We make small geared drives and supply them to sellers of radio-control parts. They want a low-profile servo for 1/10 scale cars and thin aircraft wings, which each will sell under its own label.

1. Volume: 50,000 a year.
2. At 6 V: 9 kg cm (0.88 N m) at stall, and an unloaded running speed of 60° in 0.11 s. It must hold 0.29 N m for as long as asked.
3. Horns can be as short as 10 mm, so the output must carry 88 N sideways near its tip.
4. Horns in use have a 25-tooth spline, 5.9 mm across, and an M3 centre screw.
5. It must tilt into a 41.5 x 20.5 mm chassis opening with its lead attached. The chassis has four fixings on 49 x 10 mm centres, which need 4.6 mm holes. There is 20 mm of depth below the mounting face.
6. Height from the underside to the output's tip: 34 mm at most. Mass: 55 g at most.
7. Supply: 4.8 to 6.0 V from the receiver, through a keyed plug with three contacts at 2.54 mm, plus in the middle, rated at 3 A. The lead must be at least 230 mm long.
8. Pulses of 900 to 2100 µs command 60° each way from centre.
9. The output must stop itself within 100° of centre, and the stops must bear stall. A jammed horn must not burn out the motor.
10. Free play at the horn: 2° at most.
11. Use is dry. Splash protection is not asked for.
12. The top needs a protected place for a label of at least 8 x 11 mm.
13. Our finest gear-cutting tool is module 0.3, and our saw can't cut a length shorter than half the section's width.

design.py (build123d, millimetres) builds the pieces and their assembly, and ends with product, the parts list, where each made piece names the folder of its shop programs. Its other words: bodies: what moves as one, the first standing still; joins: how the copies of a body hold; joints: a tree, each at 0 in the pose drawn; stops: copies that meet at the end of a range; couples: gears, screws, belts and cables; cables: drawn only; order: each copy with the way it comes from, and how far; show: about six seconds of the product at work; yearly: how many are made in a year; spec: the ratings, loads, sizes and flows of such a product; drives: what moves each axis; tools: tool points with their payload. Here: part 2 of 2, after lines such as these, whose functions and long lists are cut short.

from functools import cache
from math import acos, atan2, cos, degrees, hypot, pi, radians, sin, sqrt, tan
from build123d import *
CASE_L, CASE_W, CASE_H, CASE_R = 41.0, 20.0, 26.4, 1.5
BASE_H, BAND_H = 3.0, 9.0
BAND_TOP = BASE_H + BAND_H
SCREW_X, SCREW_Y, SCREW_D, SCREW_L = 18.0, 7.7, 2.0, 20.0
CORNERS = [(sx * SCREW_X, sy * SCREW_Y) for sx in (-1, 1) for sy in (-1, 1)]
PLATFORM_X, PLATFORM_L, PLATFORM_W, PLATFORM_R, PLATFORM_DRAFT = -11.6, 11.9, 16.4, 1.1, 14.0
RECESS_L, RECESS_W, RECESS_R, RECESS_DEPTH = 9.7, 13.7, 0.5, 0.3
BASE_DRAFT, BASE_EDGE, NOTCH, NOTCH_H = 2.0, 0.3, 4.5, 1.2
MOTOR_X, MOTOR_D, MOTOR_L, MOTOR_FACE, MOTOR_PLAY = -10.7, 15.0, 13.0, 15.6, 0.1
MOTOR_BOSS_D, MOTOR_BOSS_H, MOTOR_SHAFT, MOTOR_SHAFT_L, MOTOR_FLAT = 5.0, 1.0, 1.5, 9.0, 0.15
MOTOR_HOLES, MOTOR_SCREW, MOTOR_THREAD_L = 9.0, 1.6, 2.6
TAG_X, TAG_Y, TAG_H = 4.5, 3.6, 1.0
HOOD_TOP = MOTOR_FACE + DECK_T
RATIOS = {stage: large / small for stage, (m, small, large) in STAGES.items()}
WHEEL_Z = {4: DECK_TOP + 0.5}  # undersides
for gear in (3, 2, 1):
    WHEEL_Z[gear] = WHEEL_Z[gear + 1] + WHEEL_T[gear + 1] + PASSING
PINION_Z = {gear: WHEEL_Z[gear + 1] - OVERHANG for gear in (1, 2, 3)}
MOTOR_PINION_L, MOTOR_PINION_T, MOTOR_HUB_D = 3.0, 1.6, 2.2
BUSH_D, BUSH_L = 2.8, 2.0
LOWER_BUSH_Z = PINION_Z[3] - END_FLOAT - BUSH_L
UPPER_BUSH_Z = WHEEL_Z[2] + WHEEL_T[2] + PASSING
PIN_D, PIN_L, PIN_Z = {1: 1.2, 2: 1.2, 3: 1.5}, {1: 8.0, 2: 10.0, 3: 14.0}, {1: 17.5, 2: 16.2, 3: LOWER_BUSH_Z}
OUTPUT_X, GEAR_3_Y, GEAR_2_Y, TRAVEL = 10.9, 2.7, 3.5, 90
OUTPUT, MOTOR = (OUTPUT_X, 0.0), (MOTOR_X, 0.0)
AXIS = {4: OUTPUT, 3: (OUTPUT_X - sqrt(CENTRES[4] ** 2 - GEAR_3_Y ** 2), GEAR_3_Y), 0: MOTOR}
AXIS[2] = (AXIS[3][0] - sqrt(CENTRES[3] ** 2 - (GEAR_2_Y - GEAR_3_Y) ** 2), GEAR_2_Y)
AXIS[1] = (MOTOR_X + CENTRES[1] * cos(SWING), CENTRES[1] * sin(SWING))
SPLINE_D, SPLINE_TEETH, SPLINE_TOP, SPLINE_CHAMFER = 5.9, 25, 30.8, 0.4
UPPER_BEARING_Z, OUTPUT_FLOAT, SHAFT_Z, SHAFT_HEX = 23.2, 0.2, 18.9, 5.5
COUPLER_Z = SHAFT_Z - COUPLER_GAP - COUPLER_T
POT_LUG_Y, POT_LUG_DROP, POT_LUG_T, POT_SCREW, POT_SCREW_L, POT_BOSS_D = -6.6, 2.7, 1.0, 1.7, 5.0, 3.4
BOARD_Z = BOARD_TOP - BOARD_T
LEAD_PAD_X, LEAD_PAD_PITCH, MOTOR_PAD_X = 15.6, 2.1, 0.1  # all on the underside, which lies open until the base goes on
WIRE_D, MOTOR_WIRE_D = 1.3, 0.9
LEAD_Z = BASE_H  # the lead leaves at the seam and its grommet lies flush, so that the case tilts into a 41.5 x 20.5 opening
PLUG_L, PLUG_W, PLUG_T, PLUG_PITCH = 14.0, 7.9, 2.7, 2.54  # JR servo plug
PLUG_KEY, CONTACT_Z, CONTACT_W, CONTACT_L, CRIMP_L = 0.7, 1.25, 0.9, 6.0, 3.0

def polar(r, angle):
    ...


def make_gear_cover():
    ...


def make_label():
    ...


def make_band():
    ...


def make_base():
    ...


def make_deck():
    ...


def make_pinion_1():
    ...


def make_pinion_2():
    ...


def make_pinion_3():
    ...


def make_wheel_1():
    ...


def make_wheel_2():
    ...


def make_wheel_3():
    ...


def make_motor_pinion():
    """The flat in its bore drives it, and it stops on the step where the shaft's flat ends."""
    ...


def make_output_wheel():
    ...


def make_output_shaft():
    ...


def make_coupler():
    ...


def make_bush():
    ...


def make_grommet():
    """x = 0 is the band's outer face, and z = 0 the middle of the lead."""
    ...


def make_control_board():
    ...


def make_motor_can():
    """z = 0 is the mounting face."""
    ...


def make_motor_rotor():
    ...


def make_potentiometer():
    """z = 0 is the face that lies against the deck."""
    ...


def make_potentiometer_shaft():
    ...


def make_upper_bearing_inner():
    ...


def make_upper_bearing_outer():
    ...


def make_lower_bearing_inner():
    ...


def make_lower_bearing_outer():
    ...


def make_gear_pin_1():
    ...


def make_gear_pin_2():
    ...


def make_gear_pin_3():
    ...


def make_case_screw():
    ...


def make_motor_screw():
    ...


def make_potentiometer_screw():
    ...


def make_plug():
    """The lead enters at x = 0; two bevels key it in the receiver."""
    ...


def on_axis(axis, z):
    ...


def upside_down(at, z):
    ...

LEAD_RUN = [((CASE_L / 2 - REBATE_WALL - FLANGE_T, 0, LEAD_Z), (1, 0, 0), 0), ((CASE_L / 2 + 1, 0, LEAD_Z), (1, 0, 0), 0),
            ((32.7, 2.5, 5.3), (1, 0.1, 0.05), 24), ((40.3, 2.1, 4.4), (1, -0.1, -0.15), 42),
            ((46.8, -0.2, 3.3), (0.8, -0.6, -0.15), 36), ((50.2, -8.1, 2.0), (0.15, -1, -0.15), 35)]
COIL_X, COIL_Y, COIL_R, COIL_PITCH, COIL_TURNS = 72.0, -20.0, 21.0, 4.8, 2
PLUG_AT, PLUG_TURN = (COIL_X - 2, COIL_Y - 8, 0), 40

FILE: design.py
def lead_wire(k):
    """Wire k of the ribbon, -1 to 1, from its pad on the board to its contact in the plug."""
    run = list(LEAD_RUN)
    for step in range(8 * COIL_TURNS + 1):
        x, y = polar(COIL_R - COIL_PITCH * step / 8, pi + step * pi / 4)
        run.append(((COIL_X + x, COIL_Y + y, WIRE_D / 2), (-y, x, 0), 0))
    way = [["case", [LEAD_PAD_X - 1, k * LEAD_PAD_PITCH, BOARD_Z - WIRE_D / 2], [1, 0, 0]]]
    for at, along, bank in run:
        along = Vector(along).normalized()
        across = Vector(0, 0, 1).cross(along).normalized() * cos(radians(bank)) - Vector(0, 0, sin(radians(bank)))
        way.append(["case", list(Vector(at) + across * k * WIRE_D), list(along)])
    for depth in (0, CRIMP_L):
        contact = Location(PLUG_AT, (0, 0, PLUG_TURN)) * Location((depth, k * PLUG_PITCH, CONTACT_Z))
        way.append(["case", list(contact.position), [*polar(1, radians(PLUG_TURN)), 0]])
    return way


def motor_wire(side):
    y, z = side * TAG_Y, MOTOR_FACE - MOTOR_L - TAG_H / 2
    return [["case", [x, y, height], [1, 0, 0]] for x, height in ((MOTOR_X + TAG_X + 0.2, z), (MOTOR_X + TAG_X + 1.8, z), (MOTOR_PAD_X, BOARD_Z - MOTOR_WIRE_D / 2))]


if __name__ == "__main__":
    case_screw, motor_screw, bush = make_case_screw(), make_motor_screw(), make_bush()
    assembly = Compound(children=[
        Location() * make_base(),  # Base-1
        Location((0, 0, BASE_H)) * make_band(),  # Band-1
        Location() * make_deck(),  # Deck-1
        Location() * make_gear_cover(),  # Gear cover-1
        Location((PLATFORM_X, 0, CASE_H - RECESS_DEPTH)) * make_label(),  # Label-1
        *[upside_down(at, NOTCH_H) * case_screw for at in CORNERS],  # Case screw
        Location((*MOTOR, MOTOR_FACE)) * make_motor_can(),  # Motor can-1
        on_axis(0, MOTOR_FACE) * make_motor_rotor(),  # Motor rotor-1
        *[Location((MOTOR_X, side * MOTOR_HOLES / 2, HOOD_TOP)) * motor_screw for side in (-1, 1)],  # Motor screw
        on_axis(0, MOTOR_FACE + MOTOR_SHAFT_L - MOTOR_PINION_L) * make_motor_pinion(),  # Motor pinion-1
        Location((*AXIS[1], PIN_Z[1])) * make_gear_pin_1(),  # Gear pin 1-1
        Location((*AXIS[2], PIN_Z[2])) * make_gear_pin_2(),  # Gear pin 2-1
        Location((*AXIS[3], PIN_Z[3])) * make_gear_pin_3(),  # Gear pin 3-1
        Location((*AXIS[3], LOWER_BUSH_Z)) * bush,  # Bush-1
        upside_down(AXIS[3], UPPER_BUSH_Z + BUSH_L) * bush,  # Bush-2
        on_axis(1, PINION_Z[1]) * make_pinion_1(),  # Pinion 1-1
        on_axis(1, WHEEL_Z[1]) * make_wheel_1(),  # Wheel 1-1
        on_axis(2, PINION_Z[2]) * make_pinion_2(),  # Pinion 2-1
        on_axis(2, WHEEL_Z[2]) * make_wheel_2(),  # Wheel 2-1
        on_axis(3, PINION_Z[3]) * make_pinion_3(),  # Pinion 3-1
        on_axis(3, WHEEL_Z[3]) * make_wheel_3(),  # Wheel 3-1
        on_axis(4, WHEEL_Z[4]) * make_output_wheel(),  # Output wheel-1
        on_axis(4, SHAFT_Z) * make_output_shaft(),  # Output shaft-1
        on_axis(4, COUPLER_Z) * make_coupler(),  # Coupler-1
        on_axis(4, WHEEL_Z[4]) * make_lower_bearing_inner(),  # Lower bearing inner-1
        on_axis(4, WHEEL_Z[4]) * make_lower_bearing_outer(),  # Lower bearing outer-1
        on_axis(4, UPPER_BEARING_Z) * make_upper_bearing_inner(),  # Upper bearing inner-1
        on_axis(4, UPPER_BEARING_Z) * make_upper_bearing_outer(),  # Upper bearing outer-1
        Location((*OUTPUT, BAND_TOP)) * make_potentiometer(),  # Potentiometer-1
        on_axis(4, BAND_TOP) * make_potentiometer_shaft(),  # Potentiometer shaft-1
        upside_down((OUTPUT_X, POT_LUG_Y), BAND_TOP - POT_LUG_DROP - POT_LUG_T) * make_potentiometer_screw(),  # Potentiometer screw-1
        Location((0, 0, BOARD_Z)) * make_control_board(),  # Control board-1
        Location((CASE_L / 2, 0, LEAD_Z)) * make_grommet(),  # Grommet-1
        Location(PLUG_AT, (0, 0, PLUG_TURN)) * make_plug(),  # Plug-1
    ])

UP, DOWN = [0, 0, 1], [0, 0, -1]
MOTOR_NAME = "brushed DC motor 15 x 13, 6 V, 20000 rpm, 6.6 mNm and 2.5 A at stall, shaft with a flat"
POT_NAME = "rotary potentiometer 5 kohm linear, 220 degrees, with pins for a board"
BEARING_NAME = "ball bearing MR106ZZ 6x10x3"
CASE_PLASTIC = {"material": "PA6-GF30", "finish": "#38383b plastic"}
GEAR_STEEL = {"material": "case-hardening steel 16MnCr5", "finish": "steel"}  # case-hardened and oiled; only the first stage bears little enough for brass
BRASS = {"material": "brass C360", "finish": "brass"}

product = {
    "name": "Low-profile digital servo, 9 kg cm",
    "yearly": 50000,
    "pieces": {
        "Base": {"folder": "base", **CASE_PLASTIC},
        "Band": {"folder": "band", "material": "aluminium 6063-T6", "finish": "#ff9505 anodised aluminium"},
        "Deck": {"folder": "deck", **CASE_PLASTIC},
        "Gear cover": {"folder": "gear_cover", **CASE_PLASTIC},
        "Label": {"folder": "label", "material": "PET", "finish": "#ffa347 plastic"},
        "Motor pinion": {"folder": "motor_pinion", **BRASS},
        **{f"Pinion {gear}": {"folder": f"pinion_{gear}", **GEAR_STEEL} for gear in (1, 2, 3)},
        "Wheel 1": {"folder": "wheel_1", **BRASS},
        **{f"Wheel {gear}": {"folder": f"wheel_{gear}", **GEAR_STEEL} for gear in (2, 3)},
        "Output wheel": {"folder": "output_wheel", **GEAR_STEEL},
        "Output shaft": {"folder": "output_shaft", "material": "stainless steel 316", "finish": "stainless steel"},
        "Bush": {"folder": "bush", **BRASS},
        "Coupler": {"folder": "coupler", "material": "acetal (POM)", "finish": "white plastic"},
        "Grommet": {"folder": "grommet", "material": "rubber NBR", "finish": "black rubber"},
        "Control board": {"folder": "control_board", "material": "FR4", "finish": "green"},
        "Motor can": {"bought": MOTOR_NAME, "finish": "zinc steel", "grams": 10,
                      "threads": [{"male": False, "d": MOTOR_SCREW, "pitch": 0.35, "from": [0, side * MOTOR_HOLES / 2, 0], "to": [0, side * MOTOR_HOLES / 2, -MOTOR_THREAD_L]} for side in (-1, 1)]},
        "Motor rotor": {"bought": MOTOR_NAME, "finish": "steel", "grams": 4},
        "Potentiometer": {"bought": POT_NAME, "finish": "black plastic", "grams": 1.0},
        "Potentiometer shaft": {"bought": POT_NAME, "finish": "black plastic", "grams": 0.3},
        **{f"{place} bearing {ring}": {"bought": BEARING_NAME, "finish": "steel", "grams": grams}
           for place in ("Upper", "Lower") for ring, grams in (("inner", 0.25), ("outer", 0.45))},
        **{f"Gear pin {gear}": {"bought": f"hardened and ground dowel pin {PIN_D[gear]} x {PIN_L[gear]:g}", "material": "bearing steel 100Cr6", "finish": "steel"} for gear in (1, 2, 3)},
        "Case screw": {"bought": "thread-forming pan head screw 2 x 20, cross recess", "material": "cold-heading steel C10C", "finish": "blackened steel",
                       "threads": [{"male": True, "d": SCREW_D, "pitch": -0.6, "from": [0, 0, -SCREW_L / 2], "to": [0, 0, -SCREW_L]}]},
        "Motor screw": {"bought": "ISO7045 M1.6x3"},  # with a thread-locking patch
        "Potentiometer screw": {"bought": "TAPPING 1.7x5"},
        "Plug": {"bought": "JR servo plug, 3 contacts at 2.54 mm, keyed, 3 A", "finish": "black plastic", "grams": 0.6},
    },
    "bodies": {
        "case": [],
        "output": ["Output wheel-1", "Output shaft-1", "Coupler-1", "Potentiometer shaft-1", "Upper bearing inner-1", "Lower bearing outer-1"],
        **{f"gear {gear}": [f"Pinion {gear}-1", f"Wheel {gear}-1"] for gear in (3, 2, 1)},
        "rotor": ["Motor rotor-1", "Motor pinion-1"],
    },
    # Pin 3 needs no join: it is shut in between deck and cover.
    "joins": [
        *[[f"Pinion {gear}-1", f"Wheel {gear}-1", "press"] for gear in (1, 2, 3)],
        ["Motor rotor-1", "Motor pinion-1", "press"],
        ["Output shaft-1", "Output wheel-1", "press"],
        *[[f"Gear pin {gear}-1", "Deck-1", "press"] for gear in (1, 2)],
        ["Lower bearing inner-1", "Deck-1", "press"],
        ["Upper bearing outer-1", "Gear cover-1", "press"],
        ["Bush-1", "Deck-1", "press"],
        ["Bush-2", "Gear cover-1", "press"],
        ["Coupler-1", "Potentiometer shaft-1", "press"],  # the ribs of its tongue are as tight in the output shaft's open slot
        ["Potentiometer-1", "Control board-1", "solder"],
        ["Label-1", "Gear cover-1", "glue"],
    ],
    "joints": [
        {"name": "output", "type": "hinge", "on": "case", "moves": "output", "at": [*OUTPUT, UPPER_BEARING_Z], "axis": UP, "range": [-TRAVEL, TRAVEL]},
        *[{"name": f"gear {gear}", "type": "hinge", "on": "case", "moves": f"gear {gear}", "at": [*AXIS[gear], WHEEL_Z[gear]], "axis": UP} for gear in (3, 2, 1)],
        {"name": "rotor", "type": "hinge", "on": "case", "moves": "rotor", "at": [*MOTOR, MOTOR_FACE], "axis": UP},
    ],
    "stops": [{"joint": "output", "at": side * TRAVEL, "between": ["Output shaft-1", "Gear cover-1"]} for side in (-1, 1)],
    "couples": [
        {"follows": "gear 3", "drive": "output", "ratio": -RATIOS[4], "between": ["Pinion 3-1", "Output wheel-1"]},
        {"follows": "gear 2", "drive": "gear 3", "ratio": -RATIOS[3], "between": ["Pinion 2-1", "Wheel 3-1"]},
        {"follows": "gear 1", "drive": "gear 2", "ratio": -RATIOS[2], "between": ["Pinion 1-1", "Wheel 2-1"]},
        {"follows": "rotor", "drive": "gear 1", "ratio": -RATIOS[1], "between": ["Motor pinion-1", "Wheel 1-1"]},
    ],
    # Bridge, shunt and lead (0.25 ohm) pass 2.26 of the motor's 2.5 A: 5.9 mNm x 212 x 0.74 for the greased train = 0.92 N m at stall, a third of it for good.
    # 20000 rpm / 212, less 3% for the train's drag, is 60 degrees in 0.11 s. Pulses command 60 degrees each way; the stops lie at 90.
    "drives": [{"joint": "output", "by": ["Motor can-1", "Motor rotor-1"], "rated": 0.29, "peak": 0.88, "speed": 545, "brake": False}],
    "tools": [{"on": "Output shaft-1", "at": [*OUTPUT, SPLINE_TOP], "payload_kg": 9}],
    # Rails: 6 V, 2.7 A at most, from the receiver through the plug and the red and brown wires to J1;
    #   3.3 V, 10 mA, from regulator U2, for controller U1 and the potentiometer.
    # Command: the orange wire brings a pulse of 900 to 2100 us from the plug to J1 and U1.
    # Motor: 2.3 A at stall, from the full bridge Q1 to Q4 at J2, by two red wires. The bridge drives, coasts or shorts the motor to stop it;
    #   its legs are interlocked and keep their own dead time. U1 brakes before it reverses, and ends each pulse at 2.7 A on shunt R10.
    # Stall: after 2 s over 1.5 A on R10, U1 holds the motor to 0.8 A, its lasting current, until the output moves again.
    # Potentiometer: RV1, soldered into the board by its three pins; the wiper goes to an analogue input of U1.
    # There is no holding brake and no stop button: the drive stops with its supply. No cable crosses the joint.
    "cables": [
        *[{"d": WIRE_D, "finish": colour, "through": lead_wire(k)} for k, colour in ((-1, "#ffa300 plastic"), (0, "#d8351f plastic"), (1, "#5b3220 plastic"))],
        *[{"d": MOTOR_WIRE_D, "finish": "red plastic", "through": motor_wire(side)} for side in (-1, 1)],
    ],
    "order": [
        *[{"group": f"gear {gear}", "steps": [{"put": [f"Pinion {gear}-1"]}, {"put": [f"Wheel {gear}-1"], "from": UP, "travel": 5}]} for gear in (1, 2, 3)],
        {"group": "motor", "steps": [{"put": ["Motor can-1", "Motor rotor-1"]}, {"put": ["Motor pinion-1"], "from": UP, "travel": 5}]},
        {"group": "output", "steps": [{"put": ["Output wheel-1"]}, {"put": ["Output shaft-1"], "from": UP, "travel": 6}]},
        {"group": "cover", "steps": [
            {"put": ["Gear cover-1"]},
            {"put": ["Upper bearing outer-1", "Upper bearing inner-1"], "from": DOWN, "travel": 16},
            {"put": ["Bush-2"], "from": DOWN, "travel": 16}]},
        {"put": ["Deck-1"]},
        {"put": ["Bush-1"], "from": UP, "travel": 12},
        {"put": ["Lower bearing outer-1", "Lower bearing inner-1"], "from": UP, "travel": 12},  # pressed on by its inner ring
        {"put": ["@motor"], "from": DOWN, "travel": 16},
        {"put": ["Motor screw-1", "Motor screw-2"], "from": UP, "travel": 12},
        {"put": ["Potentiometer-1", "Potentiometer shaft-1"], "from": DOWN, "travel": 20},
        {"put": ["Potentiometer screw-1"], "from": DOWN, "travel": 14},
        {"put": ["Coupler-1"], "from": UP, "travel": 12},  # in plain view; by its tongue the potentiometer is turned to the middle of its track
        {"put": ["Gear pin 1-1", "Gear pin 2-1", "Gear pin 3-1"], "from": UP, "travel": 16},
        {"put": ["@output"], "from": UP, "travel": 14},  # with the stop finger toward the lead's end
        # Lithium grease with PTFE, NLGI 1, 0.1 g in all: on each pin and thrust face before its gear goes on, and then on every mesh
        *[{"put": [f"@gear {gear}"], "from": UP, "travel": 18} for gear in (3, 2, 1)],
        {"put": ["@cover"], "from": UP, "travel": 20},
        {"put": ["Band-1"], "from": DOWN, "travel": 12},
        {"put": ["Grommet-1", "Control board-1"], "from": DOWN, "travel": 8},  # the lead is soldered before; the potentiometer's pins and the motor's wires after, on the open underside
        {"put": ["Base-1"], "from": DOWN, "travel": 5},
        {"put": [f"Case screw-{n}" for n in (1, 2, 3, 4)], "from": DOWN, "travel": 23},
        {"put": ["Label-1"], "from": UP, "travel": 6},
        {"put": ["Plug-1"], "from": UP, "travel": 5},  # it comes crimped on the lead, and so with the board
    ],
    "show": [
        {"move": {"output": 60}, "seconds": 1}, {"move": {"output": -60}, "seconds": 1.5},
        {"move": {"output": TRAVEL}, "seconds": 1.2}, {"move": {"output": -TRAVEL}, "seconds": 1.5}, {"move": {"output": 0}, "seconds": 0.8},
    ],
    "spec": {
        "grams": 48, "volts": 6, "watts": 14,
        "mates": [["Output shaft-1", "M3"], ["Gear cover-1", "holes 49x10"]],
        "loads": [{"joint": "output", "newton_metres": 0.88}, {"on": "Output shaft-1", "newtons": 88, "way": [0, 1, 0], "at": [*OUTPUT, SPLINE_TOP - 1]}],
    },
}
